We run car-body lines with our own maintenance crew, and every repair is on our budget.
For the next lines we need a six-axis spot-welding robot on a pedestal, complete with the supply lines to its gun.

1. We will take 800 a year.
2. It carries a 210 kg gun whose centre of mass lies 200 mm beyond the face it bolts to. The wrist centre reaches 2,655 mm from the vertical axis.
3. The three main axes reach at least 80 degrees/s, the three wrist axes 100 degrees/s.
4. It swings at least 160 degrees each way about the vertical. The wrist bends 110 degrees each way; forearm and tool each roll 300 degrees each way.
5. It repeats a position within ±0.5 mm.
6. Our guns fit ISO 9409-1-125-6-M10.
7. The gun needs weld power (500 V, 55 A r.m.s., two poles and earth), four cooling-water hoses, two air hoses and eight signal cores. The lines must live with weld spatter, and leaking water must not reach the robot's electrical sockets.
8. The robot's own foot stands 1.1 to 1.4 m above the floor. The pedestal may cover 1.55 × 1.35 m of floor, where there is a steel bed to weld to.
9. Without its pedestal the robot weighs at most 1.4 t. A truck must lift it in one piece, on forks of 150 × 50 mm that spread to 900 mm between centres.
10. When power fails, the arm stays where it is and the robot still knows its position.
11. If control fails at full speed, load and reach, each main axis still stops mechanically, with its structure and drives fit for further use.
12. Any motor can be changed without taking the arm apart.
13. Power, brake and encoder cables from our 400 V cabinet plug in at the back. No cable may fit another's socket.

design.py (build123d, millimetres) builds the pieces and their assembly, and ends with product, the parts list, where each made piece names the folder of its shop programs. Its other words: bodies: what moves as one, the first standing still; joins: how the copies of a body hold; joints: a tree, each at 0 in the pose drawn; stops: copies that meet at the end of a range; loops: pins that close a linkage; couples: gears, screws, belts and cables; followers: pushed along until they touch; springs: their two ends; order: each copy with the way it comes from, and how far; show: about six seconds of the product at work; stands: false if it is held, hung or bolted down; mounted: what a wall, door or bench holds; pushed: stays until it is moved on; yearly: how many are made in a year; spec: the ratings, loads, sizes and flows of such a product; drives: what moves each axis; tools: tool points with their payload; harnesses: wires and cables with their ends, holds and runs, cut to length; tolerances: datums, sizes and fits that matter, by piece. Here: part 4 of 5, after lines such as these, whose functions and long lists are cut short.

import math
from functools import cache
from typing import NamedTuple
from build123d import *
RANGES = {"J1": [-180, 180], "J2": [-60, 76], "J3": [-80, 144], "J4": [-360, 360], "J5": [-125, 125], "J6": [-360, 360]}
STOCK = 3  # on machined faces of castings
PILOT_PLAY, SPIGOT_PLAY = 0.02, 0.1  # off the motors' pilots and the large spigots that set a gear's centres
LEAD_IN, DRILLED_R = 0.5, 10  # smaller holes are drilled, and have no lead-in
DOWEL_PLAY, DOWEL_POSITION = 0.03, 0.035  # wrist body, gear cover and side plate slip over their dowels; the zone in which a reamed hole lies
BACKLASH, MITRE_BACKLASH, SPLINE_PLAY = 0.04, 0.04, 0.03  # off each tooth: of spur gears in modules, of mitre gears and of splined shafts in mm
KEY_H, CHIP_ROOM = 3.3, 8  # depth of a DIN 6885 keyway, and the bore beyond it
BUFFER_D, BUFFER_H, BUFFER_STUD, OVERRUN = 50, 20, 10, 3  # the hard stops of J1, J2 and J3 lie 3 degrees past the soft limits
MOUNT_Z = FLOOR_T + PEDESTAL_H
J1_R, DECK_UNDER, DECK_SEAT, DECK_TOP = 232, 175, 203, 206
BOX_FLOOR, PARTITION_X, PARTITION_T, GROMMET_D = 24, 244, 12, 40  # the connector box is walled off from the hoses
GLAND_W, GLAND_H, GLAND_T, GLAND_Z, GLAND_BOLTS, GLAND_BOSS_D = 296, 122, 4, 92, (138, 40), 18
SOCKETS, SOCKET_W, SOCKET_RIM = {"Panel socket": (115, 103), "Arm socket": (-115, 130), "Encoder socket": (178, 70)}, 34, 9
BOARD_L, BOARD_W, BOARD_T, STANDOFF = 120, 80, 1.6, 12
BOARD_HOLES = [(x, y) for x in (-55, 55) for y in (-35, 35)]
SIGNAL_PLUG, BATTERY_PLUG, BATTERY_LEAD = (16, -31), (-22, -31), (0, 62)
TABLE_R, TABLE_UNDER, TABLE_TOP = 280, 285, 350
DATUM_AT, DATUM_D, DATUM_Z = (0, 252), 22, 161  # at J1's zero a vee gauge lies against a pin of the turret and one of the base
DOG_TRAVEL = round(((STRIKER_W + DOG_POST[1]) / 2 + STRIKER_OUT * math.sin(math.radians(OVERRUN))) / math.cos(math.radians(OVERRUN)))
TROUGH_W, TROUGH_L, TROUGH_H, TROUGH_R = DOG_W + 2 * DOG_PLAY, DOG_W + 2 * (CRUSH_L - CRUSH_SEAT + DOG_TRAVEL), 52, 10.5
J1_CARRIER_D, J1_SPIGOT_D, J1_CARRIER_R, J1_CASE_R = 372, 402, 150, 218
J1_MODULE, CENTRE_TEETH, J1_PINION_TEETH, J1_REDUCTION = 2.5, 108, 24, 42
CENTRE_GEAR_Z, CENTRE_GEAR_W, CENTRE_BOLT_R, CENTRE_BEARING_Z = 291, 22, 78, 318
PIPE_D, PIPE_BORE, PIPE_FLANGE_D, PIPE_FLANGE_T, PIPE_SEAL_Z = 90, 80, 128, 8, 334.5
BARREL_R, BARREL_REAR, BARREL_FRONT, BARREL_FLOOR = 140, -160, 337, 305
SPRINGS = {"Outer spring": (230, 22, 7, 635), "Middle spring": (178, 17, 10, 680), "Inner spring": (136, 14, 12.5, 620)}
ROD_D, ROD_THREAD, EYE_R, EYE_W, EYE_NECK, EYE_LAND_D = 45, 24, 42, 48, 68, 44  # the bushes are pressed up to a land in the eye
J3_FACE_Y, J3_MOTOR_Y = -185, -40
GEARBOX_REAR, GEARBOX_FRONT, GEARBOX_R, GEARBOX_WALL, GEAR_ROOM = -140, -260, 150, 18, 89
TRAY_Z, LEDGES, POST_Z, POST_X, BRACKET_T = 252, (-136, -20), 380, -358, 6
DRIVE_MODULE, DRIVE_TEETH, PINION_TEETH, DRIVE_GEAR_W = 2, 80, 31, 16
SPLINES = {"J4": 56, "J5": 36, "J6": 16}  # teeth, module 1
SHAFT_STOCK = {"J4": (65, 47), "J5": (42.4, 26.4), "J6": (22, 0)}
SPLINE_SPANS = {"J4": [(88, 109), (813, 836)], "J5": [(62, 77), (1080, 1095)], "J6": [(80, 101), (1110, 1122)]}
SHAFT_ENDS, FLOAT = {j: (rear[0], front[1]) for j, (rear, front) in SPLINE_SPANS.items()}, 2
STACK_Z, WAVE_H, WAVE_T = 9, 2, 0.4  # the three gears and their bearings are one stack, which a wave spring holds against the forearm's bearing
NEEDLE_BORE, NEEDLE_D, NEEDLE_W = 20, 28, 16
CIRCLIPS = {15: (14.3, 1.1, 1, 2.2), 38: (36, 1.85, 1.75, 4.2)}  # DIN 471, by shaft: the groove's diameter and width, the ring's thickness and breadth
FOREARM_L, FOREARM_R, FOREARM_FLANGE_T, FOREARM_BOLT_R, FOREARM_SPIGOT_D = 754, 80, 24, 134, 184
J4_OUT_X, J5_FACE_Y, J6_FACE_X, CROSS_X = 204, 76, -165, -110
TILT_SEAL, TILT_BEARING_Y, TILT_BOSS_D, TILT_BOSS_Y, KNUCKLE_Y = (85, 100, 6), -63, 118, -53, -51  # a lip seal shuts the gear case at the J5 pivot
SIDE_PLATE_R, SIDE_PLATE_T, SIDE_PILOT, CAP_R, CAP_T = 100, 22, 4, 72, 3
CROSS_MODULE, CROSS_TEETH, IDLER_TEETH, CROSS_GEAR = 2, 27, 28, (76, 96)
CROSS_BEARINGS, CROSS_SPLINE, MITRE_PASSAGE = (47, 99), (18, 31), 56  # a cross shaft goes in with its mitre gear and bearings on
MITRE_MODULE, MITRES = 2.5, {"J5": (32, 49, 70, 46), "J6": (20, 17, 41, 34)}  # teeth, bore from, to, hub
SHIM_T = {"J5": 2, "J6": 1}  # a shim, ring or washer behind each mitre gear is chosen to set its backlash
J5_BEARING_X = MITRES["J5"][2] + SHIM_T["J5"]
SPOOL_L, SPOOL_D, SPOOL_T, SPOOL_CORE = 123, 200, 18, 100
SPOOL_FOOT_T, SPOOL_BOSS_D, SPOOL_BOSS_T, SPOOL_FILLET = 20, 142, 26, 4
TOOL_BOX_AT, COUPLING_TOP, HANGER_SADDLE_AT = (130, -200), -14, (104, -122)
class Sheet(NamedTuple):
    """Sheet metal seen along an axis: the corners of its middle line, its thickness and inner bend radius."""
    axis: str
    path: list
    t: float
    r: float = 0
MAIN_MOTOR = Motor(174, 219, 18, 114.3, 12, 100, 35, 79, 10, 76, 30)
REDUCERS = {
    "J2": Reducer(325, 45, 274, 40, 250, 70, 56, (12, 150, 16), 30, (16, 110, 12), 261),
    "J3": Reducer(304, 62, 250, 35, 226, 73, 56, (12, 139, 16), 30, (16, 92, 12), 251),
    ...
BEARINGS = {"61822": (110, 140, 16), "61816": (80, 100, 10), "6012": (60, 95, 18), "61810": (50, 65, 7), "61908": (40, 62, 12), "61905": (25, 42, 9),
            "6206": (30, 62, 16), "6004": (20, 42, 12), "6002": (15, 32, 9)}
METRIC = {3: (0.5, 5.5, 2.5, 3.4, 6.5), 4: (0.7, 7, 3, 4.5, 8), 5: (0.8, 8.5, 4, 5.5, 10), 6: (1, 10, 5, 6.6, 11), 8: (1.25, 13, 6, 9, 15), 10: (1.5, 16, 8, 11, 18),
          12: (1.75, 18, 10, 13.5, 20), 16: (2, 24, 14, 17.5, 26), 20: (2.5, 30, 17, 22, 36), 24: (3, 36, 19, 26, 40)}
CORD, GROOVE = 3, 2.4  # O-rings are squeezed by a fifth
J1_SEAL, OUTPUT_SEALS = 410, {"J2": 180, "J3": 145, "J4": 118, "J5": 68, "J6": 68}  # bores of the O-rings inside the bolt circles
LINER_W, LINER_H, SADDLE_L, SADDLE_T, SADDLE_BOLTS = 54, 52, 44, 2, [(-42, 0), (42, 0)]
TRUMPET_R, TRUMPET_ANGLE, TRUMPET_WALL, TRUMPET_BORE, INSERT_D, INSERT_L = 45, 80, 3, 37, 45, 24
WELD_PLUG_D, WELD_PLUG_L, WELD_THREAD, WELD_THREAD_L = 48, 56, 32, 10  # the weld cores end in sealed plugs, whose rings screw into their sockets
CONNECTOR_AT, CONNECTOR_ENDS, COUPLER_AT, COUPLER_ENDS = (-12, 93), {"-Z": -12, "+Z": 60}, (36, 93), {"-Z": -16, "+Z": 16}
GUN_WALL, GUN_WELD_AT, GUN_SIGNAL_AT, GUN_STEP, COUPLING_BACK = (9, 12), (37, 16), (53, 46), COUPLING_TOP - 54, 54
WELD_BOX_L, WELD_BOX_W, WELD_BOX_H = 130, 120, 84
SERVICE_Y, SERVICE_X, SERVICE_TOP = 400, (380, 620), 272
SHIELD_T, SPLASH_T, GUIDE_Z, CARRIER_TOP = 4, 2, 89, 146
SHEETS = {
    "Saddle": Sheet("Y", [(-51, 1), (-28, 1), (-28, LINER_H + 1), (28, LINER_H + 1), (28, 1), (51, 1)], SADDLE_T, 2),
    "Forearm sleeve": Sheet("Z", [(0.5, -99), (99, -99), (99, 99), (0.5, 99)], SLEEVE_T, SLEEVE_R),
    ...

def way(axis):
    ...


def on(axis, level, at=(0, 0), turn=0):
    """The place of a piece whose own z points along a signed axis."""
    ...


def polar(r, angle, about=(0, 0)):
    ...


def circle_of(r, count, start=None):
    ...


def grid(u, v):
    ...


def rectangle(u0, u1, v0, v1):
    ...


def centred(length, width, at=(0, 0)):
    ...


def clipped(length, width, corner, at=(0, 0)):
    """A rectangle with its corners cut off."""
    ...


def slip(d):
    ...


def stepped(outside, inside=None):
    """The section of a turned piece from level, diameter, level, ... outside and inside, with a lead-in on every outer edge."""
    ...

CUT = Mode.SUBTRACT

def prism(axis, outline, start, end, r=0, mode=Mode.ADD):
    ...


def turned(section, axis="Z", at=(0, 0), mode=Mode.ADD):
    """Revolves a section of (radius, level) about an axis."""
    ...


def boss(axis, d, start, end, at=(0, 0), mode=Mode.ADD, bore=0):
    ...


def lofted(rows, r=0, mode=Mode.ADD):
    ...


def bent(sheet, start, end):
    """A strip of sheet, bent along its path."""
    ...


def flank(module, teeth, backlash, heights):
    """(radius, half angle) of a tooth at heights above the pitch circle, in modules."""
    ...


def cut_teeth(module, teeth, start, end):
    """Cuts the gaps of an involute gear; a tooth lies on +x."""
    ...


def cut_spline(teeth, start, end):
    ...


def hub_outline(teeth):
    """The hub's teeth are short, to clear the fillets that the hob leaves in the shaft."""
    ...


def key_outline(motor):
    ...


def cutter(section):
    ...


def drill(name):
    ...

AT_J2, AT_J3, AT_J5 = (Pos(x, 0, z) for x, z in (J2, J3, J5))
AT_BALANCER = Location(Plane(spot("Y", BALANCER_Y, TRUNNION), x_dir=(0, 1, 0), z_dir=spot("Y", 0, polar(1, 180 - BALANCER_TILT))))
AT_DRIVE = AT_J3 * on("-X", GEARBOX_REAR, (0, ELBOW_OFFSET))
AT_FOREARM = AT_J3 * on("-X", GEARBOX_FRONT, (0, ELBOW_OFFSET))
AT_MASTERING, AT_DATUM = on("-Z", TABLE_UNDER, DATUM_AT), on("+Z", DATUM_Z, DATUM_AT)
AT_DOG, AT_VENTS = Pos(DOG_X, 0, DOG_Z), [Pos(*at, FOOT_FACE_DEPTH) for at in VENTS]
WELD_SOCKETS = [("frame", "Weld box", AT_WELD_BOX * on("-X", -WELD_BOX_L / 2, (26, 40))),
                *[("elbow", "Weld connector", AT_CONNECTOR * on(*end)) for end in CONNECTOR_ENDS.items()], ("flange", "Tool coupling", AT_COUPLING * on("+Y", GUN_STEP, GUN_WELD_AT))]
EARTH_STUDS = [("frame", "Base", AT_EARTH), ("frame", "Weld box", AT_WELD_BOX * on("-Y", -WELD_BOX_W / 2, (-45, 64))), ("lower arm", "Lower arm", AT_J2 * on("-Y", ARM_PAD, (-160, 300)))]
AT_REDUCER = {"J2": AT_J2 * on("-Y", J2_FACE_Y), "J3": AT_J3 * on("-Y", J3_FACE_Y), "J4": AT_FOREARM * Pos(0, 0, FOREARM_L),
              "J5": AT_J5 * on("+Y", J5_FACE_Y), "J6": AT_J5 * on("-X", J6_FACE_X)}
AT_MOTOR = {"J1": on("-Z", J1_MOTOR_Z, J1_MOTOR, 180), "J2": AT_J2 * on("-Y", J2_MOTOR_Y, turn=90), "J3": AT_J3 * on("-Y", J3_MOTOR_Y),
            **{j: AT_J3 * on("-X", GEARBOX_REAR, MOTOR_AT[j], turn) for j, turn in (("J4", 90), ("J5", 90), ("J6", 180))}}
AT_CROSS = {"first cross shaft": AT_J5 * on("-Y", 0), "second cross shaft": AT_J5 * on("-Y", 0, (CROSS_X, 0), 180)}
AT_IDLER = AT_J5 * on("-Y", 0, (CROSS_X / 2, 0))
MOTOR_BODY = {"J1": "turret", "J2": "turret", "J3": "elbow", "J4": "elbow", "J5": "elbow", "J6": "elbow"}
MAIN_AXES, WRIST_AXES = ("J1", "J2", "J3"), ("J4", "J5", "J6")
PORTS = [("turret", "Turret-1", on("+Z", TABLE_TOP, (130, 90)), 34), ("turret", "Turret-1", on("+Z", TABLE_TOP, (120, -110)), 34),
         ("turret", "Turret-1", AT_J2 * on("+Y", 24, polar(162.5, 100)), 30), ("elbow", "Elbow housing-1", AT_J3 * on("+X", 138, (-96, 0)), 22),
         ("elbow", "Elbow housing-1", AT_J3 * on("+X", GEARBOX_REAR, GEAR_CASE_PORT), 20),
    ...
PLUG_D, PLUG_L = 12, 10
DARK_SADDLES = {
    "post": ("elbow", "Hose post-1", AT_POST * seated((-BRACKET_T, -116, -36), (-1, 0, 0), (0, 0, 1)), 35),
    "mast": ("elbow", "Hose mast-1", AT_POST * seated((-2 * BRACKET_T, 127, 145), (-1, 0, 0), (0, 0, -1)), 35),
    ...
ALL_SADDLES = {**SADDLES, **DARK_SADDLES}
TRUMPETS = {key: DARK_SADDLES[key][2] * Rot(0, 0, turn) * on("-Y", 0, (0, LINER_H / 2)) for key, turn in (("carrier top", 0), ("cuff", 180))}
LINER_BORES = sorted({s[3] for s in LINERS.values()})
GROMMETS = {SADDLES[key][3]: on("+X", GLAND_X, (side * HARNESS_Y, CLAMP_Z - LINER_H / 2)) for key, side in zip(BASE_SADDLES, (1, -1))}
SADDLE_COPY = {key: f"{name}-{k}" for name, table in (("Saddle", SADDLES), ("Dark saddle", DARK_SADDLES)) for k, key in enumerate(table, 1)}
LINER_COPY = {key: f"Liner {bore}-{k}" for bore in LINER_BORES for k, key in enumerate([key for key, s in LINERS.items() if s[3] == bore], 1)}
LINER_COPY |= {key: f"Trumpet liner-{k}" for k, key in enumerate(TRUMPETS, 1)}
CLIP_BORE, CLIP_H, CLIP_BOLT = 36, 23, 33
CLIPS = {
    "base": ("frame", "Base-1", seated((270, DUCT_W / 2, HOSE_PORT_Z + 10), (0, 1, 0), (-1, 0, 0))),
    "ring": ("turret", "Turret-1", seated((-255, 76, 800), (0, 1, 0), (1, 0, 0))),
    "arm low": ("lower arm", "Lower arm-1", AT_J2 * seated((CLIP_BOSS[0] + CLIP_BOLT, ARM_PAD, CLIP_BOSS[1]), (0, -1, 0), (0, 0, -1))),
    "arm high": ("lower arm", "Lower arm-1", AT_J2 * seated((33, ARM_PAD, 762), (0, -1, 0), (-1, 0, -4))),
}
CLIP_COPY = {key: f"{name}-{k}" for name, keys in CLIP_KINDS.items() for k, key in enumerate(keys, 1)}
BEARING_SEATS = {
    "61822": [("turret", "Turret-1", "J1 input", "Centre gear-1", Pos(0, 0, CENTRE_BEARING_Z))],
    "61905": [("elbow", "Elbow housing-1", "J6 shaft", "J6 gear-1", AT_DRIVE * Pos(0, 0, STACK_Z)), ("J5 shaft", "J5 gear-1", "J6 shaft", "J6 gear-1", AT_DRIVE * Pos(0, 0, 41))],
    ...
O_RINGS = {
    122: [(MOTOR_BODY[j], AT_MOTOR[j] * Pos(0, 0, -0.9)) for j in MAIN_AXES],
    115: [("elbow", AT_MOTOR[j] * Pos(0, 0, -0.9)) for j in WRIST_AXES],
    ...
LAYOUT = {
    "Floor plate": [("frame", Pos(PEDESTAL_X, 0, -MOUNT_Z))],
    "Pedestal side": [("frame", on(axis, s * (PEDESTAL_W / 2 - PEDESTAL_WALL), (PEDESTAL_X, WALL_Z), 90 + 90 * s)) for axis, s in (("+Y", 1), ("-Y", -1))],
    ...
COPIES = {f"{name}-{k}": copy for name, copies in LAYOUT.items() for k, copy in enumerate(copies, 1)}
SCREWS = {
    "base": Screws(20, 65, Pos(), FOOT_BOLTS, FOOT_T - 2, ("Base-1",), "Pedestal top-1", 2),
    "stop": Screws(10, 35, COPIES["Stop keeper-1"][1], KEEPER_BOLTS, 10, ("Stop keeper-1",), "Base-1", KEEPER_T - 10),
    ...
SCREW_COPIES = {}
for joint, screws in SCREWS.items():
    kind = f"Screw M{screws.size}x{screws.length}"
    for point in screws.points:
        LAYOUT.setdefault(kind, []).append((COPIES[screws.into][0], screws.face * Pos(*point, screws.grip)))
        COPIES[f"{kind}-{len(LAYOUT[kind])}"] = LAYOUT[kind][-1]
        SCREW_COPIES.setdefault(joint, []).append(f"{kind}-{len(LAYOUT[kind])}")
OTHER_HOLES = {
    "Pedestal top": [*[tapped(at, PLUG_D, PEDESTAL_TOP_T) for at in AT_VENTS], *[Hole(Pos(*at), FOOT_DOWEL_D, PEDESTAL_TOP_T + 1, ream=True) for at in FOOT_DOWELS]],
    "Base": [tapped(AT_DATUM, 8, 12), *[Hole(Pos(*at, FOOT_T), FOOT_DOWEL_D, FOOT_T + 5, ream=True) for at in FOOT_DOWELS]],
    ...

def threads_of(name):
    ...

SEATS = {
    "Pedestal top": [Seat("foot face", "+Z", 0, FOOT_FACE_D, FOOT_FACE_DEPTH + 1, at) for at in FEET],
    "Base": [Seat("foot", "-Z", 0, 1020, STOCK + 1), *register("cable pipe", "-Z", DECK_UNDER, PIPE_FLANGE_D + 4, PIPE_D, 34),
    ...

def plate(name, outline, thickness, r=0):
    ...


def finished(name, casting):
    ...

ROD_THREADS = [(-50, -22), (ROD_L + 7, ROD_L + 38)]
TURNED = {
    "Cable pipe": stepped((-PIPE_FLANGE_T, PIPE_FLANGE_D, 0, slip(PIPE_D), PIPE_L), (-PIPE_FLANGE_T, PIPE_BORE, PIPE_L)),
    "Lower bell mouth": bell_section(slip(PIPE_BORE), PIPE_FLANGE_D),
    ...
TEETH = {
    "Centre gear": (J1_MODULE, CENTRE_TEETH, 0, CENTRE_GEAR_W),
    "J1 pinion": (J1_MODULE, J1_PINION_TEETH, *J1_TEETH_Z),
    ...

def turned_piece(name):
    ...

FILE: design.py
def side_plate_casting():
    with BuildPart() as side:
        with BuildSketch(Plane.XY.offset(-SIDE_PILOT - STOCK)) as outline:
            Circle(SIDE_PLATE_R)
            Polygon(*rectangle(J6_FACE_X + 6, 0, -78, 78), align=None)
            fillet(outline.vertices().filter_by_position(Axis.X, J6_FACE_X, 0), 12)
        extrude(amount=SIDE_PLATE_T + SIDE_PILOT, taper=3)
        fillet(side.faces().sort_by(Axis.Z)[-1].edges(), 4)
        turned([(0, 10), (92, 10), (80, SIDE_PLATE_T + STOCK), (0, SIDE_PLATE_T + STOCK)])
    return side.part


def make_side_plate():
    return finished("Side plate", side_plate_casting())


def make_side_cap():
    with BuildPart() as cap:
        boss("Z", 2 * CAP_R, 0, CAP_T)
        drill("Side cap")
    return cap.part


def make_cross_shaft():
    with BuildPart() as shaft:
        turned(TURNED["Cross shaft"])
        cut_teeth(*TEETH["Cross shaft"])
        cut_spline(SPLINES["J6"], *CROSS_SPLINE)
        drill("Cross shaft")
    return shaft.part


def make_idler():
    return turned_piece("Idler")


def make_idler_pin():
    return turned_piece("Idler pin")


def make_tool_flange():
    return turned_piece("Tool flange")


# ================================================================ dress pack
def make_hose_spool():
    with BuildPart() as spool:
        turned(TURNED["Hose spool"])
        fillet(spool.edges().filter_by(GeomType.CIRCLE).filter_by(lambda edge: math.isclose(edge.radius, SPOOL_CORE / 2)), SPOOL_FILLET)
        drill("Hose spool")
    return spool.part


def make_hanger():
    y, z = TOOL_BOX_AT
    return plate("Hanger", [(-8, -74), (-8, -104), (y - 62, -160), (y - 62, z - 11), (y + 62, z - 11), (y + 62, -118), (y, -74), (92, -32), (66, -32), (42, -66)], BRACKET_T, 5)


def make_hose_mast():
    return plate("Hose mast", [(-24, -76), (24, -76), (24, 110), (54, 122), (54, 168), (-54, 168), (-54, 122), (-24, 110)], BRACKET_T, 4)


def bracket(name, start, end, *trims):
    """A bent strip, less the outlines (axis, outline, from, to) that are cut from it."""
    with BuildPart() as piece:
        bent(SHEETS[name], start, end)
        for trim in trims:
            prism(*trim, mode=CUT)
        drill(name)
    return piece.part


def make_saddle():
    return bracket("Saddle", -SADDLE_L / 2, SADDLE_L / 2)


def make_service_tray():
    return bracket("Service tray", -290, 48, ("Z", rectangle(-300, -4, -320, -290), -1, 130), ("Z", [(-300, -120), (-300, -166), (-160, -166), (-150, -120)], -1, 6))


def make_splash_wall():
    """It stands between the water block and the plugs of the elbow's motors."""
    return bracket("Splash wall", -150, 48)


def make_bulkhead():
    return bracket("Bulkhead", -50, 50, ("X", clipped(84, 34, 6, (0, 44)), -1, 6), ("X", clipped(42, 42, 11, CONNECTOR_AT), -1, 6),
                   ("X", clipped(17, 17, 4, COUPLER_AT), -1, 6))


def make_hose_fence():
    return bracket("Hose fence", -30, 30)


def make_hose_post():
    return bracket("Hose post", -170, 225, ("X", [(-180, -66), (-90, -66), (-70, -40), (70, -40), (114, -84), (114, -265), (-180, -265)], -10, 1),
                   ("Z", [(30, -180), (180, -180), (180, -34), (100, -34)], -1, 6), ("Z", [(30, 235), (180, 235), (180, 50), (100, 50)], -1, 6))


def make_hose_carrier():
    return bracket("Hose carrier", 182, 636, ("Y", [(170, 66), (470, 66), (535, 120), (535, 160), (170, 160)], -130, 70),
                   ("Y", [(440, -80), (650, -80), (650, 50), (560, 20), (440, -40)], -200, -110), ("Z", [(595, 70), (640, -20), (640, 70)], 130, 160))


def make_wrist_guide():
    return bracket("Wrist guide", -110, 34, ("Z", [(-120, -115), (-52, -115), (-52, -80), (-76, -62), (-120, -62)], -100, 100),
                   ("Y", [(-5, -100), (-5, -76), (40, -56), (40, -100)], -112, 1), ("Y", [(-56, -60), (-18, -36), (-18, 100), (-56, 100)], -112, -100))


def make_wrist_shield():
    return plate("Wrist shield", [(-170, -88), (-113, -88), (-113, -35), (74, -35), (74, 30), (54, 62), (-6, 86), (-170, 86)], SHIELD_T, 6)


def make_service_bracket():
    """Its flange runs on past the panel, as a splash wall between the manifold and the sockets."""
    return bracket("Service bracket", *SERVICE_X)


def make_service_cover():
    return bracket("Service cover", *SERVICE_X)


# ================================================================ bought units
END_PLATE, BRAKE_L, SOCKET_L = 12, 36, 12


def face_groove(bore, level):
    boss("Z", bore + 7, level - GROOVE, level, mode=CUT, bore=bore - 1)


def motor_sockets(motor):
    """Mouths of the power socket, M40 or M23, and of the M17 encoder socket."""
    if motor == MAIN_MOTOR:
        return [on("+X", motor.square / 2 + SOCKET_L, (0, z)) for z in (-120, -175)]
    return [on("-Z", -motor.length - SOCKET_L, at) for at in ((48, 0), (0, -48))]


def motor_stator(name, motor):
    with BuildPart() as stator:
        prism("Z", clipped(motor.square, motor.square, 0.293 * motor.square), END_PLATE - motor.length, -motor.flange)
        prism("Z", clipped(motor.square, motor.square, 0.06 * motor.square), -motor.flange, 0)
        turned(stepped((-1, motor.pilot - PILOT_PLAY, 5)))
        boss("Z", 0.5 * motor.square + 1, -motor.length, -24, mode=CUT)
        boss("Z", 0.7 * motor.square, -motor.length, END_PLATE + BRAKE_L - motor.length, mode=CUT)
        boss("Z", motor.shaft + 0.1, -25, 5, mode=CUT)
        face_groove(122 if motor == MAIN_MOTOR else 115, 0)
        if motor == MAIN_MOTOR:
            for at, d in zip(motor_sockets(motor), (40, 20)):
                with Locations(at):
                    Cylinder(d / 2, SOCKET_L, align=(Align.CENTER, Align.CENTER, Align.MAX))
        else:
            boss("Z", 44.1, -20.05, -5.95, mode=CUT)
        drill(name)
    return stator.part


def motor_brake(motor):
    with BuildPart() as brake:
        boss("Z", 0.7 * motor.square, END_PLATE - motor.length, END_PLATE + BRAKE_L - motor.length, bore=motor.shaft + 0.1)
    return brake.part


def motor_encoder(motor):
    with BuildPart() as cap:
        prism("Z", clipped(motor.square, motor.square, 0.293 * motor.square), -motor.length, END_PLATE - motor.length)
        boss("Z", motor.cap, -motor.length - motor.cap_l, -motor.length)
        fillet(cap.faces().sort_by(Axis.Z)[0].edges(), 4)
        if motor == MAIN_MOTOR:  # the hood over the encoder's leads
            prism("Z", rectangle(0, motor.cap / 2 + 12, -16, 16), 6 - motor.length - motor.cap_l, -motor.length, 3)
        else:
            for at, d in zip(motor_sockets(motor), (26, 20)):
                with Locations(at):
                    Cylinder(d / 2, SOCKET_L, align=(Align.CENTER, Align.CENTER, Align.MAX))
    return cap.part


def motor_rotor(name, motor):
    with BuildPart() as rotor:
        rear = END_PLATE - motor.length
        turned(stepped((rear + 0.1, motor.shaft, rear + BRAKE_L + 4, 0.5 * motor.square, -24.1, motor.shaft, motor.shaft_l)))
        prism("Z", rectangle(0, motor.shaft / 2 + 3, -motor.key / 2, motor.key / 2), 10, motor.shaft_l - CHIP_ROOM - 1)
        drill(name)
    return rotor.part


def motor_bearing_part(section):
    with BuildPart() as ring:
        turned(section)
    return ring.part


BALL_CAGE = [(16.05, -20), (22, -20), (22, -6), (16.05, -6), (16.05, -10), (15.05, -11), (15.05, -15), (16.05, -16)]
BEARING_RING = [(12, -20), (16, -20), (16, -16), (15, -15), (15, -11), (16, -10), (16, -6), (12, -6)]


def race(r, start, end, gap=0.0):
    return [(r + gap, start), *[(r + gap + rise, z + step) for z in (start + 14, end - 8) for rise, step in ((0, -3), (2, 0), (0, 3))], (r + gap, end)]


def reducer_case(j):
    size = REDUCERS[j]
    r = slip(size.spigot) / 2
    with BuildPart() as case:
        turned([*race(size.out / 2, -size.spigot_l, size.case_l, 0.05), (size.case / 2 - 2, size.case_l), (size.case / 2, size.case_l - 2), (size.case / 2, 0), (r, 0),
                (r, -4), (r - 2.5, -4), (r - 2.5, -8), (r, -8), (r, 1 - size.spigot_l), (r - 1, -size.spigot_l)])
        if j == "J4":  # the joint between its two rings
            boss("Z", size.case + 1, size.case_grip - 5, size.case_grip, mode=CUT, bore=size.case - 4)
        drill(f"{j} reducer case")
    return case.part


def reducer_carrier(j):
    size = REDUCERS[j]
    r = slip(size.out) / 2
    with BuildPart() as carrier:
        turned([*race(r, -size.spigot_l, size.case_l), (r, size.out_z - 1), (r - 1, size.out_z), *race(size.bore / 2, -size.spigot_l + 4, size.out_z, 0.05)[::-1],
                (size.bore / 2 + 4, -size.spigot_l)])
        face_groove(OUTPUT_SEALS[j], size.out_z)
        drill(f"{j} reducer carrier")
    return carrier.part


def reducer_input(j):
    """The input gear: bored and keyed for the motor at J2 and J3, splined in the wrist."""
    size = REDUCERS[j]
    body = race(size.bore / 2, 4 - size.spigot_l, size.out_z)[1:-1] + [(size.bore / 2, size.out_z - 2), (0, size.out_z - 2)]
    with BuildPart() as gear:
        if j in MAIN_AXES:
            motor_face = (AT_REDUCER[j].inverse() * AT_MOTOR[j]).position.Z
            turned([(0, motor_face + 25), (size.bore / 2, motor_face + 25), *body])
            boss("Z", MAIN_MOTOR.shaft, motor_face, motor_face + MAIN_MOTOR.shaft_l, mode=CUT)
            prism("Z", key_outline(MAIN_MOTOR), motor_face, motor_face + MAIN_MOTOR.shaft_l, mode=CUT)
        elif j == "J4":
            start, end = (z + GEARBOX_FRONT - GEARBOX_REAR - FOREARM_L for z in SPLINE_SPANS[j][1])
            turned([(0, start), (size.bore / 2, start), *body])
            boss("Z", SHAFT_STOCK[j][1], start, size.out_z, mode=CUT)
            prism("Z", hub_outline(SPLINES[j]), start, end + FLOAT, mode=CUT)
        else:
            apex = -J5_FACE_Y if j == "J5" else J6_FACE_X - CROSS_X
            start, end = apex + MITRES[j][1] + 1, apex + MITRES[j][2] + SHIM_T[j]
            turned([(0, start), (SPLINES[j] / 2 + 1, start), (SPLINES[j] / 2 + 1, end), (size.bore / 2, end), *body])
            cut_spline(SPLINES[j], start, end)
            drill(f"{j} reducer input")
    return gear.part


def j1_reducer(part):
    top, r = TABLE_UNDER - DECK_SEAT, slip(J1_CARRIER_D) / 2
    sections = {"carrier": [(r - 1, 0), *race(r, 1, 76), *race(69, 20, 76, 0.05)[::-1],
                            *((PIPE_D / 2 + deep, z) for deep, z in ((0.2, 20), (0.2, 12), (GROOVE, 12), (GROOVE, 8), (0.2, 8), (0.2, 1), (1, 0)))],
                "case": [*race(r, 1, 76, 0.07)[1:], (r + 0.07, top + 4), ((J1_SPIGOT_D - SPIGOT_PLAY) / 2, top + 4), ((J1_SPIGOT_D - SPIGOT_PLAY) / 2, top), (J1_R, top), (J1_R, 5), (r + 0.07, 5)],
                "input": [(69, 22), *race(69, 20, 76)[1:], (69, 77), (88, 77), (88, top + 6), (47.98, top + 6), (47.98, top + 10), (46, top + 10), (46, 22)]}
    with BuildPart() as piece:
        turned(sections[part])
        if part == "case":
            face_groove(J1_SEAL, top)
        drill(f"J1 reducer {part}")
    return piece.part


def mitre_gear(j):
    """A hardened mitre gear with a splined bore; the apex of its cone is the origin."""
    teeth, start, end, hub = MITRES[j]
    slant, pitch_r = math.sqrt(2), MITRE_MODULE * teeth / 2
    side = [(r - pitch_r * slant, a * slant) for r, a in flank(MITRE_MODULE, teeth * slant, MITRE_BACKLASH, (-1.25, -0.4, 0.3, 1))]
    # Each flank point as a ray from the apex, where it crosses the plane z = 1
    rays = [((pitch_r + h / slant) / (pitch_r - h / slant), a) for h, a in side]
    star = [polar(r, 360 * k / teeth + s * a) for k in range(teeth) for s in (-1, 1) for r, a in rays[::-s]]
    toe, root = 0.74 * pitch_r, 1.6 * MITRE_MODULE
    with BuildPart() as gear:
        lofted([(z, [(x * z, y * z) for x, y in star]) for z in (0.5 * pitch_r, 1.3 * pitch_r)])
        turned([(0, toe + root), (toe - root, toe + root), (toe + root, toe - root), (pitch_r + root, pitch_r - root), (pitch_r - root, pitch_r + root), (0, pitch_r + root)], mode=Mode.INTERSECT)
        turned([(0, pitch_r + root - 1), (pitch_r - root - 1, pitch_r + root - 1), (pitch_r - root - 1, pitch_r + root + 2), (hub / 2, 1.35 * pitch_r + root), (hub / 2, end), (0, end)])
        if j == "J5":  # hollow in front, for the small pair to nest in
            turned([(0, 0), (27, 0), (27, 35), (24.5, start), (0, start)], mode=CUT)
        else:
            boss("Z", 23, start, pitch_r)
        prism("Z", hub_outline(SPLINES[j]), 0, end, mode=CUT)
    return gear.part


def bearing_ring(size, ring):
    bore, outside, width = BEARINGS[size]
    r, seat = (bore + 0.32 * (outside - bore)) / 2 + 0.05 * (ring == "outer"), (outside if ring == "outer" else bore) / 2
    edge = seat + math.copysign(0.3, r - seat)
    with BuildPart() as piece:
        turned([(r, 0), (r, 0.3 * width), (r - 1.2, width / 2), (r, 0.7 * width), (r, width), (edge, width), (seat, width - 0.3), (seat, 0.3), (edge, 0)])
    return piece.part


def screw(size, length):
    _, head, key, _, _ = METRIC[size]
    with BuildPart() as piece:
        turned([(0, -length), (size / 2 - 0.5, -length), (size / 2, 0.5 - length), (size / 2, 0), (head / 2, 0), (head / 2, 0.9 * size), (0.44 * head, size), (0, size)])
        prism("Z", circle_of(key / math.sqrt(3), 6), 0.45 * size, size, mode=CUT)
    return piece.part


def set_screw(size, length):
    with BuildPart() as piece:
        boss("Z", size, -length, 0)
        prism("Z", circle_of(size / 2 / math.sqrt(3), 6), -4.5, 0, mode=CUT)
    return piece.part


def rod_nut():
    with BuildPart() as nut:
        prism("Z", circle_of(36 / math.sqrt(3), 6), 0, 21.5)
        boss("Z", ROD_THREAD, 0, 21.5, mode=CUT)
    return nut.part


def o_ring(bore):
    with BuildPart() as ring:
        Torus((bore + CORD) / 2, CORD / 2)
    return ring.part


def lip_seal(shaft, d, width):
    r, rim = shaft / 2, d / 2
    with BuildPart() as seal:
        turned([(rim, 0), (rim, width), (r + 1, width), (r - 0.4, 4), (r + 2, 3), (r + 3, width - 3), (rim - 3, width - 3), (rim - 3, 0)])
    return seal.part


def grommet(bore):
    with BuildPart() as piece:
        turned(stepped((-3, GROMMET_D + 6, 0, GROMMET_D + 2, GLAND_T, GROMMET_D + 10, GLAND_T + 6), (-3, bore, GLAND_T + 6)))
    return piece.part


def circlip(shaft):
    groove, _, thickness, breadth = CIRCLIPS[shaft]
    with BuildPart() as ring:
        boss("Z", groove + 2 * breadth, 0, thickness, bore=groove)
        prism("Z", rectangle(0, shaft, -1, 1), 0, thickness, mode=CUT)
    return ring.part


def wave_spring():
    trough, crest = WAVE_T / 2, WAVE_H + 0.2 - WAVE_T / 2
    half = [(1, crest), (12, trough), (14, trough), (18.5, crest), (22, crest)]
    with BuildPart() as spring:
        bent(Sheet("Y", [*((-x, z) for x, z in half[::-1]), *half], WAVE_T, 1), -22, 22)
        boss("Z", 41.5, -1, WAVE_H + 1, mode=Mode.INTERSECT, bore=36)
    return spring.part


def needle_bearing(part):
    with BuildPart() as piece:
        if part == "ring":
            turned(stepped((0, NEEDLE_D, NEEDLE_W), (0, 22, 2, 25, NEEDLE_W - 2, 22, NEEDLE_W)))
        else:
            boss("Z", 24.96, 2.05, NEEDLE_W - 2.05, bore=NEEDLE_BORE + 0.04)
    return piece.part


def buffer():
    with BuildPart() as piece:
        boss("Z", BUFFER_D, 0, BUFFER_H)
        chamfer(piece.faces().sort_by(Axis.Z)[-1].edges(), 2)
        boss("Z", BUFFER_STUD, -15, 0)
    return piece.part


def mastering_pin(length):
    with BuildPart() as pin:
        turned(stepped((-12, 8, 0, DATUM_D, length)))
    return pin.part


def earth_stud():
    with BuildPart() as stud:
        turned(stepped((-10, 6, 0, 12, 4, 6, 14)))
        prism("Z", circle_of(10 / math.sqrt(3), 6), 5.2, 10)
    return stud.part


def dowel(d, length):
    with BuildPart() as pin:
        turned(stepped((0, d, length)))
    return pin.part


def grease_nipple():
    with BuildPart() as nipple:
        boss("Z", 6, -6, 0)
        prism("Z", circle_of(7 / math.sqrt(3), 6), 0, 3)
        turned([(0, -6), (1, -6), (1, 1), (3, 3), (0, 3)], mode=CUT)
    return nipple.part


def liner(bore):
    with BuildPart() as piece:
        prism("Y", rectangle(-LINER_W / 2, LINER_W / 2, 0, LINER_H), -SADDLE_L / 2, SADDLE_L / 2, 2.5)
        for side in (1, -1):  # lips that keep it in the saddle
            prism("Y", rectangle(-LINER_W / 2 - 2, LINER_W / 2 + 2, 0, LINER_H + 2), side * SADDLE_L / 2, side * (SADDLE_L / 2 + 2), 4)
        boss("Y", bore, -SADDLE_L, SADDLE_L, (0, LINER_H / 2), CUT)
    return piece.part


def trumpet_half():
    start = INSERT_L / 2 + 2
    centre = (TRUMPET_BORE / 2 + TRUMPET_R, start)
    with BuildPart() as half:
        with BuildSketch(Plane.XZ):
            with BuildLine():
                inside, outside = [CenterArc(centre, r, 180, -TRUMPET_ANGLE) for r in (TRUMPET_R, TRUMPET_R - TRUMPET_WALL)]
                Line(inside @ 0, outside @ 0)
                TangentArc(inside @ 1, outside @ 1, tangent=inside % 1)
            make_face()
        revolve(axis=Axis.Z)
        prism("Z", centred(LINER_W, LINER_H), -SADDLE_L / 2, SADDLE_L / 2, 2.5)
        for side in (1, -1):  # lips that keep it in the saddle
            prism("Z", centred(LINER_W + 4, LINER_H), side * SADDLE_L / 2, side * (SADDLE_L / 2 + 2), 4)
        with BuildSketch(Plane.XZ):
            with BuildLine():
                flare = CenterArc(centre, TRUMPET_R, 180, -TRUMPET_ANGLE)
                Polyline(flare @ 1, (0, (flare @ 1).Y), (0, -SADDLE_L), (TRUMPET_BORE / 2, -SADDLE_L), flare @ 0)
            make_face()
        revolve(axis=Axis.Z, mode=CUT)
        boss("Z", INSERT_D, -INSERT_L / 2, INSERT_L / 2, mode=CUT)
        split(bisect_by=Plane.XZ)
    return half.part


def trumpet_liner():
    with BuildPart() as piece:
        boss("Z", INSERT_D, -INSERT_L / 2, INSERT_L / 2, bore=DARK_SADDLES["cuff"][3])
    return piece.part


def hose_clip():
    with BuildPart() as clip:
        boss("Y", 2 * CLIP_H - 1, -8, 8, (0, CLIP_H))
        prism("Z", rectangle(0, CLIP_BOLT + 9, -8, 8), 0, 3)
        boss("Y", CLIP_BORE, -8, 8, (0, CLIP_H), CUT)
        drill("Hose clip")
    return clip.part


def panel_socket(name):
    pitch = SOCKETS[name][1]
    with BuildPart() as socket:
        prism("Z", centred(43, pitch + 10), 0, 4, 4)
        prism("Z", centred(SOCKET_W, pitch - 2 * SOCKET_RIM), -10, 28, 4)
        prism("Z", centred(SOCKET_W - 6, pitch - 2 * SOCKET_RIM - 6), 14, 28, 2, CUT)
        drill(name)
    return socket.part


def seal_race():
    """The tilt seal runs on it, and it is the shoulder of the J5 support bearing."""
    bore, land, width = BEARINGS["61816"][0] / 2, TILT_SEAL[0] / 2, KNUCKLE_Y - TILT_BEARING_Y
    with BuildPart() as race:
        turned([(bore, 0), (land, 0), (land, width - 3 * LEAD_IN), (land - LEAD_IN, width), (bore, width)])
    return race.part

def weld_sockets(name):
    """The places of a unit's weld sockets, in its own frame."""
    return [COPIES[f"{name}-1"][1].inverse() * at for _, unit, at in WELD_SOCKETS if unit == name]


def bore_sockets(name):
    add([at * cutter(tuple(rectangle(0, WELD_THREAD / 2, -WELD_THREAD_L - 2, 0))) for at in weld_sockets(name)], mode=CUT)
    drill(name)


def weld_plug():
    with BuildPart() as plug:
        turned(stepped((-WELD_THREAD_L, WELD_THREAD, 0, WELD_PLUG_D, 20, 42, 42, 30, WELD_PLUG_L)))
    return plug.part


def signal_coupler():
    with BuildPart() as coupler:
        boss("Z", 16, *COUPLER_ENDS.values())
        prism("Z", centred(20, 44), 0, 4, 5)
        drill("Signal coupler")
    return coupler.part


def weld_box():
    with BuildPart() as box:
        prism("Z", centred(WELD_BOX_L, WELD_BOX_W), 8, WELD_BOX_H, 6)
        for at in grid(WELD_BOX_L / 2, WELD_BOX_W / 2 - 8):
            prism("Z", centred(32, 16, at), 0, 10, 3)
        bore_sockets("Weld box")
    return box.part


def battery_box():
    with BuildPart() as box:
        prism("Z", centred(92, 158), 0, 4, 5)
        prism("Z", centred(84, 130), 4, 36, 8)
        boss("Z", 12, -6, 0, BATTERY_LEAD)
        drill("Battery box")
    return box.part


def supply_manifold():
    with BuildPart() as block:
        prism("Z", centred(46, 110), -100, 0, 4)
        drill("Supply manifold")
    return block.part


def valve_block():
    with BuildPart() as block:
        prism("Z", centred(100, 106), 0, 6, 4)
        prism("Z", centred(100, 68), 6, 54)
        for x in (-39, 0, 39):
            prism("Z", centred(32, 76, (x, 0)), 0, 66, 3)
        drill("Valve block")
    return block.part


def weld_connector():
    with BuildPart() as unit:
        turned(stepped((CONNECTOR_ENDS["-Z"], 40, 0, 46, 36, 52, CONNECTOR_ENDS["+Z"])))
        prism("Z", centred(56, 56), 0, 4, 6)
        bore_sockets("Weld connector")
    return unit.part


def user_socket():
    with BuildPart() as socket:
        prism("Z", centred(50, 100), 0, 3, 5)
        for y in (-19, 19):
            prism("X", clipped(34, 46, 8, (y, 25)), -42, 34)
        drill("User socket")
    return socket.part


def tool_coupling():
    with BuildPart() as block:
        prism("Z", rectangle(-62, 62, -100, COUPLING_TOP), -20, COUPLING_BACK, (5, 5, 0, 0))
        prism("Z", rectangle(GUN_WALL[1], 62, GUN_STEP, COUPLING_TOP), -15, COUPLING_BACK, mode=CUT)
        prism("Z", rectangle(-62, 62, COUPLING_TOP - 8, 14), -BRACKET_T - 10, -BRACKET_T, (0, 0, 5, 5))
        prism("Z", rectangle(*GUN_WALL, COUPLING_TOP, COUPLING_TOP + 18), 1, COUPLING_BACK)
        for x in (-36, 0, 36):
            boss("Y", 18, -101, -84, (x, 11), CUT)
        bore_sockets("Tool coupling")
    return block.part


# ================================================================ pieces
YELLOW, GREY, BLACK, WHITE = "#d9d21e paint", "#4c4a4e paint", "#232225 paint", "#f4f4f4 paint"
STEEL, IRON, ALUMINIUM, GEAR_STEEL, SHAFT_STEEL = "mild steel S235", "ductile iron", "aluminium A356", "case-hardening steel 16MnCr5", "alloy steel 42CrMo4"
MADE = [
    (STEEL, WHITE, ["Floor plate", "Pedestal side", "Pedestal end", "Pedestal rib", "Pedestal top"]),
    ("cast iron", GREY, ["Base"]),
    (IRON, YELLOW, ["Turret", "Lower arm", "Balancer barrel", "Rod eye", "Elbow housing", "Wrist body", "Tilt housing", "Side plate"]),
    (ALUMINIUM, YELLOW, ["Forearm", "Junction cover", "Gear cover"]),
    (STEEL, YELLOW, ["Balancer lid", "Forearm sleeve", "Side cap", "Saddle", "Service tray", "Splash wall", "Bulkhead", "Hose post", "Hose fence"]),
    (STEEL, GREY, ["Connector panel", "Gland plate", "Clamp shelf", "Service bracket", "Service cover", "Hanger", "Hose mast", "Hose carrier", "Wrist guide", "Wrist shield", "Dark saddle"]),
    ("structural steel S355", GREY, ["Fork pocket", "Stop keeper"]),
    (STEEL, "blackened steel", ["Crush tube"]),
    ("rubber NBR", "black rubber", ["Panel gasket"]),
    ("foam", "black rubber", ["Gland gasket"]),
    ("acetal (POM)", "black plastic", ["Lower bell mouth", "Upper bell mouth"]),
    (GEAR_STEEL, "steel", list(TEETH)),
    (SHAFT_STEEL, "steel", ["Balancer rod", "Idler pin"]),
    ("steel C45", "steel", ["J4 shaft", "J5 shaft", "J6 shaft", "Needle spacer"]),
    (SHAFT_STEEL, "blackened steel", ["Trunnion pin", "Rod pin", "Tool flange", "Stop dog"]),
    ("steel C45", "blackened steel", ["Cable pipe", "Spring plate"]),
    ("phosphor bronze", "bronze", ["Rod guide", "Pivot bush"]),
    ("spring steel", "blackened steel", list(SPRINGS)),
    ("aluminium 7075-T6", GREY, ["Hose spool"]),
    ("FR4", "green plastic", ["Encoder board"]),
]
REDUCER_GRAMS = {"J1": (36000, 52000, 3500), "J2": (14000, 37000, 3000), "J3": (17000, 29000, 2500), "J4": (7000, 10500, 1500), "J5": (4000, 5500, 800), "J6": (4000, 4500, 250)}
# What it is sold as, then each of its parts with finish and grams
BOUGHT = [
    ("AC servo motor 400 V 5.5 kW, 30 Nm and 20 A at stall, 4000 rpm at most, with spring brake and absolute encoder",
     {"Main motor stator": (BLACK, 17500), "Main motor rotor": ("steel", 7500), "Main motor brake": ("steel", 3200), "Main motor encoder": ("#d42020 plastic", 800)}),
    ("AC servo motor 400 V 2.5 kW, 12 Nm and 8 A at stall, 4000 rpm at most, with spring brake and absolute encoder",
     {"Wrist motor stator": (BLACK, 7500), "Wrist motor rotor": ("steel", 2400), "Wrist motor brake": ("steel", 1500), "Wrist motor encoder": ("#d42020 plastic", 500),
      "Wrist motor ball cage": ("steel", 50), "Wrist motor bearing ring": ("steel", 35)}),
    *[(f"two-stage cycloidal reducer with main bearings, seals and input gear, ratio {REDUCERS[j].ratio if j in REDUCERS else J1_REDUCTION}, "
       f"{REDUCERS[j].case if j in REDUCERS else 2 * J1_R} across",
       {f"{j} reducer {part}": (finish, g) for part, finish, g in zip(("case", "carrier", "input"), (BLACK, "blackened steel", "steel"), grams)}) for j, grams in REDUCER_GRAMS.items()],
    *[(f"sealed deep-groove ball bearing {size}-2RS {d} x {outside} x {w}",
       {f"Bearing {size} {ring}": ("steel", round(share * (outside ** 2 - d ** 2) * w)) for ring, share in (("outer", 0.003), ("inner", 0.0014))}) for size, (d, outside, w) in BEARINGS.items()],
    *[(f"ISO4762 {name[6:]}", {name: ("blackened steel", None)}) for name in LAYOUT if name.startswith("Screw")],
    *[(f"ORING {bore}x{CORD}", {f"O-ring {bore}": ("black rubber", None)}) for bore in O_RINGS],
    *[(f"split rubber cable bush 54 x 52, bore {bore}", {f"Liner {bore}": ("black rubber", 90)}) for bore in LINER_BORES],
    *[(f"split sealing grommet for a {GROMMET_D} hole in a {GLAND_T} wall, bore {bore}", {f"Grommet {bore}": ("black rubber", 25)}) for bore in GROMMETS],
    *[(f"circlip DIN 471 {shaft} x {size[2]}", {f"Circlip {shaft}": ("blackened steel", None)}) for shaft, size in CIRCLIPS.items()],
    (f"split hose trumpet 54 x 52 in PA6, flare radius {TRUMPET_R}, with a slit rubber liner", {"Trumpet half": ("black plastic", 55), "Trumpet liner": ("black rubber", 18)}),
    ("hardened and ground mitre gear, module 2.5, 32 teeth, splined bore", {"Large mitre gear": ("steel", 450)}),
    ("hardened and ground mitre gear, module 2.5, 20 teeth, splined bore", {"Small mitre gear": ("steel", 160)}),
    ("shaft end washer 42 x 8.4 x 3", {"Large end washer": ("steel", 31)}),
    ("shaft end washer 20 x 6.4 x 2", {"Small end washer": ("steel", 4)}),
    ("needle roller bearing NK20/16", {"Needle ring": ("steel", 17), "Needle cage": ("steel", 10)}),
    ("needle thrust bearing AXK 2035 with two washers, 20 x 35 x 4", {"Thrust bearing": ("steel", 16)}),
    ("hardened thrust washer 20 x 25 x 2", {"Thrust washer": ("steel", 3)}),
    ("wave spring for a 42 bearing, 3 high when free, 115 N at 2", {"Wave spring": ("steel", 1.1)}),
    ("shim ring 40 x 47 x 2, in steps of 0.05", {"Large shim": ("steel", 8)}),
    ("shim ring 18 x 25 x 1, in steps of 0.05", {"Small shim": ("steel", 2)}),
    ("spacer ring 20 x 36 x 6, in steps of 0.05", {"Setting ring": ("steel", 33)}),
    ("hardened washer DIN 7349 10.5 x 25 x 4", {"Forearm washer": ("blackened steel", 13)}),
    ("rotary shaft lip seal 72 x 95 x 10", {"Forearm seal": ("black rubber", 35)}),
    ("rotary shaft lip seal 85 x 100 x 6", {"Tilt seal": ("black rubber", 20)}),
    ("hardened and plunge-ground seal race 80 x 85 x 12", {"Seal race": ("steel", 60)}),
    ("rotary shaft lip seal 90 x 110 x 12", {"Pipe seal": ("black rubber", 45)}),
    (f"ISO4026 M{PLUG_D}x{PLUG_L}", {"Grease plug": ("blackened steel", None), "Vent plug": ("blackened steel", None)}),
    ("prevailing-torque hexagon nut M24", {"Rod nut": ("zinc steel", 115)}),
    ("ISO4026 M8x12", {"Eye set screw": ("blackened steel", None)}),
    ("flush grease nipple DIN 3405 M6", {"Grease nipple": ("blackened steel", 2)}),
    ("ISO2338 6x16", {"Cover dowel": ("steel", None)}),
    ("ISO2338 10x24", {"Flange dowel": ("steel", None), "Wrist dowel": ("steel", None)}),
    ("ISO2338 12x28", {"Side dowel": ("steel", None)}),
    ("ISO2338 16x50", {"Foot dowel": ("steel", None)}),
    (f"STANDOFF M3x{STANDOFF}", {"Standoff": ("zinc steel", None)}),
    ("polyurethane stop buffer 92 Shore A, 50 x 20 with M10 stud", {"Buffer": ("black rubber", 85)}),
    ("locating pin 22 x 70 with M8 stud", {"Mastering pin": (YELLOW, 210)}),
    ("locating pin 22 x 50 with M8 stud", {"Datum pin": (GREY, 150)}),
    ("earthing stud M6 with serrated collar and nut", {"Earth stud": ("brass", 12)}),
    (f"cushioned P-clip {CLIP_BORE}", {"Hose clip": (GREY, 30), "Arm clip": (YELLOW, 30)}),
    ("heavy-duty bulkhead socket 16B with gasket and crimp modules, 690 V 40 A", {"Panel socket": (GREY, 260)}),
    ("heavy-duty bulkhead socket 24B with gasket and crimp modules, 690 V 40 A for J3 and 500 V 16 A for the wrist", {"Arm socket": (GREY, 340)}),
    ("heavy-duty EMC bulkhead socket 6B with gasket and crimp insert, 24 contacts, 250 V 10 A", {"Encoder socket": (GREY, 150)}),
    ("sealed metal terminal box for the gun: weld terminals 1000 V 125 A with earth on the case, a weld socket and an M12 signal socket", {"Weld box": (GREY, 1300)}),
    ("battery box 6 V with four C cells", {"Battery box": ("black plastic", 420)}),
    ("water and air supply manifold, 3 ports", {"Supply manifold": (YELLOW, 1200)}),
    ("water and air distribution block with hand shut-off valves and flow indicator", {"Valve block": (BLACK, 1400)}),
    ("bulkhead weld coupler, three finger-proof contacts 690 V 135 A, IP67", {"Weld connector": (BLACK, 450)}),
    ("keyed weld plug with screw ring and gland, three crimp contacts 25 mm2, 690 V 135 A, IP67", {"Weld plug": (BLACK, 220)}),
    ("flanged M12 bulkhead coupler, 8 poles, screened, IP67", {"Signal coupler": (BLACK, 40)}),
    ("air outlet block with two self-sealing couplings", {"User socket": ("#8a8a8e paint", 500)}),
    ("multi-coupling for the gun: six water and air ports, and behind a wall a weld socket 690 V 135 A and an M12 signal socket, IP67", {"Tool coupling": (GREY, 2200)}),
]
RUBBER = ["Pipe seal", "Forearm seal", "Tilt seal", "Trumpet liner", *[name for name in LAYOUT if name.startswith(("Liner", "Grommet", "O-ring"))]]
BOUGHT_WORDS = {**dict.fromkeys(RUBBER, {"material": "rubber NBR"}), "Buffer": {"material": "TPU"},
                **dict.fromkeys(("Circlip 15", "Circlip 38", "Wave spring"), {"material": "spring steel", "flexible": True})}


def thread(male, d, start, end, at=Pos()):
    return {"male": male, "d": d, "pitch": METRIC.get(d, [1.5])[0], "from": list((at * Pos(0, 0, start)).position), "to": list((at * Pos(0, 0, end)).position)}


OTHER_THREADS = {"Grease nipple": [thread(True, 6, 0, -6)], "Earth stud": [thread(True, 6, 0, -10)],
                 "Buffer": [thread(True, BUFFER_STUD, 0, -15)], "Mastering pin": [thread(True, 8, 0, -12)], "Datum pin": [thread(True, 8, 0, -12)],
                 "Rod nut": [thread(False, ROD_THREAD, 0, 21.5)], "Balancer rod": [thread(True, ROD_THREAD, *span) for span in ROD_THREADS],
                 "Weld plug": [thread(True, WELD_THREAD, 0, -WELD_THREAD_L)],
                 **{unit: [thread(False, WELD_THREAD, 0, -WELD_THREAD_L - 2, at) for at in weld_sockets(unit)] for _, unit, _ in WELD_SOCKETS}}
PIECES = {name: {"folder": name.lower().removeprefix("dark ").replace(" ", "_"), "material": material, "finish": finish} for material, finish, names in MADE for name in names}
for sold_as, parts in BOUGHT:
    for name, (finish, grams) in parts.items():
        PIECES[name] = {"bought": sold_as, "finish": finish, **({"grams": grams} if grams else {}), **BOUGHT_WORDS.get(name, {})}
for name, entry in PIECES.items():
    if name != "Standoff" and (threads := threads_of(name) + OTHER_THREADS.get(name, [])):
        entry["threads"] = threads

BODIES = {"frame": []}
for copy, (body, _) in COPIES.items():
    BODIES.setdefault(body, []).append(copy)

WALLS = ["Pedestal side-1", "Pedestal side-2", "Pedestal end-1", "Pedestal end-2"]
JOINS = [
    # MIG welds. The box is built on its top, so that this seam gets its root run and the ribs their fillets from inside; the floor plate closes it, with a 7 mm fillet outside
    *[[wall, slab, "weld"] for wall in WALLS for slab in ("Floor plate-1", "Pedestal top-1")],
    *[[side, end, "weld"] for side in WALLS[:2] for end in WALLS[2:]],
    *[[f"Pedestal rib-{k + 1}", host, "weld"] for k in range(4) for host in (WALLS[k % 2], "Pedestal top-1")],
    *[[f"Crush tube-{k}", "Stop dog-1", "glue"] for k in (1, 2)], ["Gland gasket-1", "Gland plate-1", "glue"],
    *[[f"Standoff-{k + 1}", "Connector panel-1", "press"] for k in range(len(BOARD_HOLES))],
    # Bearing rings are pressed on ground steel, and bonded in castings with retaining compound; they float in the elbow, the gear cover and at the J5 pivot, and slide on the idler pin
    *[[f"Bearing {size} {ring}-{k}", seat[i], "glue" if seat[i][:-2] in SEATS else "press"] for size, seats in BEARING_SEATS.items() for k, seat in enumerate(seats, 1)
      for ring, i in (("outer", 1), ("inner", 3)) if seat[i] not in ("Elbow housing-1", "Gear cover-1", "Idler pin-1") and (size, ring) != ("61816", "outer")],
    *[[f"Pivot bush-{k}", host, "press"] for k, host in enumerate(["Balancer barrel-1"] * 2 + ["Rod eye-1"] * 2, 1)],
    ["Rod guide-1", "Balancer barrel-1", "press"], ["Pipe seal-1", "Turret-1", "press"], ["Flange dowel-1", "Tool flange-1", "press"],
    ["Forearm seal-1", "Forearm-1", "press"], *[[f"Needle ring-{k}", "J5 shaft-1", "press"] for k in (1, 2)], ["Tilt seal-1", "Tilt housing-1", "press"],
    ["Seal race-1", "Wrist body-1", "glue"], ["Upper bell mouth-1", "Cable pipe-1", "press"], *[[f"Wrist dowel-{k}", "J4 reducer carrier-1", "press"] for k in (1, 2)],
    *[[f"{name} dowel-{k}", host, "press"] for name, host in (("Cover", "Tilt housing-1"), ("Side", "Tilt housing-1"), ("Foot", "Pedestal top-1")) for k in (1, 2)],
]


def dowel_holes(name):
    """They are reamed on the mill, in the set-up that cuts their joint face."""
    return [{"at": list((hole.place * Pos(0, 0, -hole.depth / 2)).position), "d": hole.d, "size": "H7", "position": DOWEL_POSITION} for hole in OTHER_HOLES[name]]


TOLERANCES = {name: {"features": dowel_holes(name)} for name in ("Tilt housing", "Gear cover", "Side plate")}


# ================================================================ motion
def world(place, *point):
    """A point of a place, as the robot stands on its pedestal."""
    return [round(c, 3) for c in (place * Pos(*point)).position + Vector(0, 0, MOUNT_Z)]


def heading(place, local=(0, 0, 1)):
    return [round(c, 6) for c in (place * Pos(*local)).position - place.position]


def hinge(name, parent, place, moves=None, **more):
    return {"name": name, "type": "hinge", "on": parent, "moves": moves or name, "at": world(place), "axis": heading(place), **more}


def couple(follower, driver, ratio, *between, **more):
    return {"follows": follower, "drive": driver, "ratio": ratio, "between": list(between), **more}


AXES = {"J1": ("frame", "turret", Pos(0, 0, DECK_SEAT + 40)), "J2": ("turret", "lower arm", AT_REDUCER["J2"]), "J3": ("lower arm", "elbow", AT_J3 * on("+Y", J3_FACE_Y)),
        "J4": ("elbow", "wrist", AT_REDUCER["J4"]), "J5": ("wrist", "tilt", AT_REDUCER["J5"]), "J6": ("tilt", "flange", AT_REDUCER["J6"])}
# The concentric shafts pass through J4, and the J6 train through J5: a shaft's or rotor's angle is the sum of its shares.
SHARES = [(["wrist", "J6 shaft with J5", "J6 shaft"], AT_DRIVE * Pos(0, 0, SHAFT_ENDS["J5"][1] - 8)),
          (["elbow", "J5 rotor with J4", "J5 rotor"], AT_MOTOR["J5"] * Pos(0, 0, -13)),
          (["elbow", "J6 rotor with J4", "J6 rotor with J5", "J6 rotor"], AT_MOTOR["J6"] * Pos(0, 0, -13))]
JOINTS = [
    *[hinge(j, parent, at, link, range=RANGES[j]) for j, (parent, link, at) in AXES.items()],
    hinge("balancer", "turret", AT_BALANCER * on("+X", 0)),
    {"name": "rod", "type": "slide", "on": "balancer", "moves": "rod", "at": world(AT_BALANCER, 0, 0, BARREL_FRONT), "axis": heading(AT_BALANCER), "range": [0, 200]},
    {"name": "stop dog", "type": "slide", "on": "frame", "moves": "stop dog", "at": world(AT_DOG, 0, 0, TROUGH_H / 2), "axis": [0, 1, 0], "range": [-DOG_TRAVEL, DOG_TRAVEL]},
    hinge("J1 input", "turret", Pos(0, 0, CENTRE_BEARING_Z)),
    *[hinge(f"{j} rotor", MOTOR_BODY[j], AT_MOTOR[j]) for j in (*MAIN_AXES, "J4")],
    hinge("J4 shaft", "elbow", AT_FOREARM), hinge("J5 shaft", "wrist", AT_J5 * on("-X", J5_BEARING_X)),
    hinge("J5 input", "wrist", AT_REDUCER["J5"]), hinge("J6 input", "tilt", AT_REDUCER["J6"]),
    *[hinge(name, "tilt", at * Pos(0, 0, CROSS_GEAR[1])) for name, at in (*AT_CROSS.items(), ("idler", AT_IDLER))],
    *[hinge(name, parent, at) for chain, at in SHARES for parent, name in zip(chain, chain[1:])],
]
DRIVE_RATIO = -DRIVE_TEETH / PINION_TEETH
COUPLES = [
    couple("J1 input", "J1", -J1_REDUCTION, "J1 reducer input-1", "J1 reducer carrier-1", unit=True),
    couple("J1 rotor", "J1 input", CENTRE_TEETH / J1_PINION_TEETH, "J1 pinion-1", "Centre gear-1"),
    *[couple(COPIES[f"{j} reducer input-1"][0], j, size.ratio, f"{j} reducer input-1", f"{j} reducer carrier-1", unit=True) for j, size in REDUCERS.items()],
    couple("J5 shaft", "J5 input", 1, "Large mitre gear-1", "Large mitre gear-2"),
    couple("second cross shaft", "J6 input", -1, "Small mitre gear-3", "Small mitre gear-4"),
    couple("idler", "second cross shaft", -CROSS_TEETH / IDLER_TEETH, "Idler-1", "Cross shaft-2"),
    couple("first cross shaft", "idler", -IDLER_TEETH / CROSS_TEETH, "Cross shaft-1", "Idler-1"),
    couple("J6 shaft with J5", "J5", -1, "Small mitre gear-1", "Small mitre gear-2"),
    couple("J6 shaft", "first cross shaft", 1, "Small mitre gear-1", "Small mitre gear-2"),
    *[couple(rotor, driver, DRIVE_RATIO, f"{rotor[:2]} pinion-1", f"{rotor[:2]} gear-1") for rotor, driver in (
        ("J4 rotor", "J4 shaft"), ("J5 rotor with J4", "J4"), ("J5 rotor", "J5 shaft"), ("J6 rotor with J4", "J4"), ("J6 rotor with J5", "J6 shaft with J5"), ("J6 rotor", "J6 shaft"))],
]
# Rated: the motor's 30 or 12 N m x the ratio (189, 261, 251, 168, 168, 106) x 0.8; peak: what the reducer bears; degrees a second
RATINGS = {"J1": (4500, 12000, 95), "J2": (6250, 12250, 90), "J3": (6000, 9500, 95), "J4": (1600, 3000, 120), "J5": (1600, 2500, 120), "J6": (1000, 1500, 190)}
# With 210 kg centred 200 mm off the spool, J3 holds up to 5600 N m; of J2's 11900 the balancer leaves 6200 at most.
# The J6 motor turns with J4 as well as with J5
DRIVES = [{"joint": j, "by": [f"{motor} motor {part}-{k}" for part in ("stator", "rotor")], **dict(zip(("rated", "peak", "speed"), RATINGS[j])), "brake": True,
           **({"with": axes[k - 2]} if j in ("J5", "J6") else {})}
          for motor, axes in (("Main", MAIN_AXES), ("Wrist", WRIST_AXES)) for k, j in enumerate(axes, 1)]
SHOW = [{"move": dict(zip(AXES, pose)), "seconds": seconds} for pose, seconds in (
    ((-70, 38, 4, 0, -56, 60), 1.3), ((-52, 46, 14, 40, -45, -40), 0.9), ((10, 0, 14, 0, 10, 0), 1), ((112, 32, -14, -70, 55, 90), 1.4), ((0, 0, 0, 0, 0, 0), 1.5))]


# ================================================================ order of assembly
def every(*names):
    return [copy for name in names for copy in ([name] if name in COPIES or name[0] == "@" else (f"{name}-{k + 1}" for k in range(len(LAYOUT[name]))))]


def put(names, side=None, travel=60):
    """A step; side is a signed axis, or a place whose z is the way it comes from."""
    step = {"put": every(*([names] if isinstance(names, str) else names))}
    return step | ({"from": list(way(side)) if isinstance(side, str) else heading(side), "travel": travel} if side else {})


def led(name, *moves):
    return {"put": every(name), "path": [list(move) for move in moves]}


def fix(*joints):
    return [put(SCREW_COPIES[j], SCREWS[j].face, SCREWS[j].length + SCREWS[j].sink + 2) for j in joints]


def fix_from_side(joint, reach):
    """Screws with something over their heads come in from outside their circle."""
    s = SCREWS[joint]
    return [led(copy, heading(s.face, (0, 0, s.length + s.sink + 5)), heading(s.face, (reach * x, reach * y, 0))) for copy, (x, y) in zip(SCREW_COPIES[joint], s.points)]


def fit(name, side, travel, *joints):
    return [put(name, side, travel), *fix(*joints)]


def built(name, steps, side, travel, *joints):
    return [{"group": name, "steps": steps}, *fit(f"@{name}", side, travel, *joints)]


def bearing(size, side, travel=60, k=1):
    return put([f"Bearing {size} {ring}-{k}" for ring in ("outer", "inner")], side, travel)


def motor_steps(j):
    kind, axes, seal = ("Main", MAIN_AXES, 122) if j in MAIN_AXES else ("Wrist", WRIST_AXES, 115)
    k, at = axes.index(j) + 1, AT_MOTOR[j]
    steps = [put([f"{name}-{k}" for name in LAYOUT if name.startswith(f"{kind} motor")]), put(f"O-ring {seal}-{k}", at, 90)]
    if f"{j} pinion" in LAYOUT:
        steps += fit(f"{j} pinion", at, 60, f"{j} pinion")
    return built(f"{j} motor", steps, at * on("-Z", 0), 170, f"{j} motor")


def reducer_steps(j, *more):
    unit = [put([f"{j} reducer {part}" for part in ("case", "carrier", "input")]), put(f"O-ring {REDUCERS[j].spigot - 5}", AT_REDUCER[j] * on("-Z", 0), 160)]
    seal = put(f"O-ring {OUTPUT_SEALS[j]}-{2 if j == 'J6' else 1}", AT_REDUCER[j], 10)
    return built(f"{j} reducer", [*unit, seal, *more], AT_REDUCER[j], 330, f"{j} case")


def saddle_steps(*keys):
    steps, stacks = [], {key: [f"Trumpet half-{2 * k - 1}", LINER_COPY[key], f"Trumpet half-{2 * k}"] for k, key in enumerate(TRUMPETS, 1)}
    for key in keys:
        at, joint = ALL_SADDLES[key][2], f"saddle {key}"
        steps += [*[put(copy, at, 30) for copy in stacks.get(key, [LINER_COPY[key]])], put(SADDLE_COPY[key], at, 56), *(fix_from_side(joint, 6) if key == "hanger" else fix(joint))]
    return steps


def clip_steps(*keys):
    return [step for key in keys for step in fit(CLIP_COPY[key], CLIPS[key][2], 20, f"clip {key}")]


def stud_step(k):
    return put(f"Earth stud-{k}", EARTH_STUDS[k - 1][2], 12)


def buffer_steps(body):
    return [put(f"Buffer-{k}", at, 17) for k, (own, at) in enumerate(LAYOUT["Buffer"], 1) if own == body]


def cross_shaft_steps(k):
    """It is built on the bench, and goes in from the cover's side."""
    return built(f"cross shaft {k}", [put(f"Cross shaft-{k}"), bearing("6004", "-Y", 20, k), bearing("6206", "+Y", 50, k), put(f"Setting ring-{k}", "+Y", 35),
                                      put(f"Small mitre gear-{k + 1}", "+Y", 30), *fit(f"Small end washer-{k + 1}", "+Y", 10, f"small mitre {k + 1}")], "-Y", 100)


def through_knuckle(*parts):
    """Each part comes in by the J5 reducer's bore, and goes so far along its shaft."""
    return [led(name, (-reach, 0, 0), (0, 130, 0)) for name, reach in parts]


def plug_steps(casting):
    return [put(f"Grease plug-{k}", port[2], PLUG_L + 2) for k, port in enumerate(PORTS, 1) if port[1] == casting]


BEHIND_BALANCER = AT_BALANCER * on("-Z", 0)
ORDER = [
    put("Base"), stud_step(1), put("Datum pin", AT_DATUM, 14),
    *built("stop dog", [put("Stop dog"), put("Crush tube-1", "-Y", 10), put("Crush tube-2", "+Y", 10)], "+Z", 60), *fit("Stop keeper", "+Z", 60, "stop"),
    *built("turret", [
        put("Turret"), put("Pipe seal", "-Z", 70),
        *built("J1 reducer", [put(["J1 reducer case", "J1 reducer carrier", "J1 reducer input"]),
                              *built("centre gear", [put("Centre gear"), bearing("61822", "+Z", 20)], "+Z", 30, "centre gear"),
                              put(f"O-ring {J1_SEAL}", "+Z", 10), put(f"O-ring {PIPE_D - 1}", "-Z", 14)], "-Z", 80, "J1 case"),
        put("Mastering pin", "-Z", 100), *buffer_steps("turret"), *plug_steps("Turret-1"),
    ], "+Z", 100, "J1 output"),
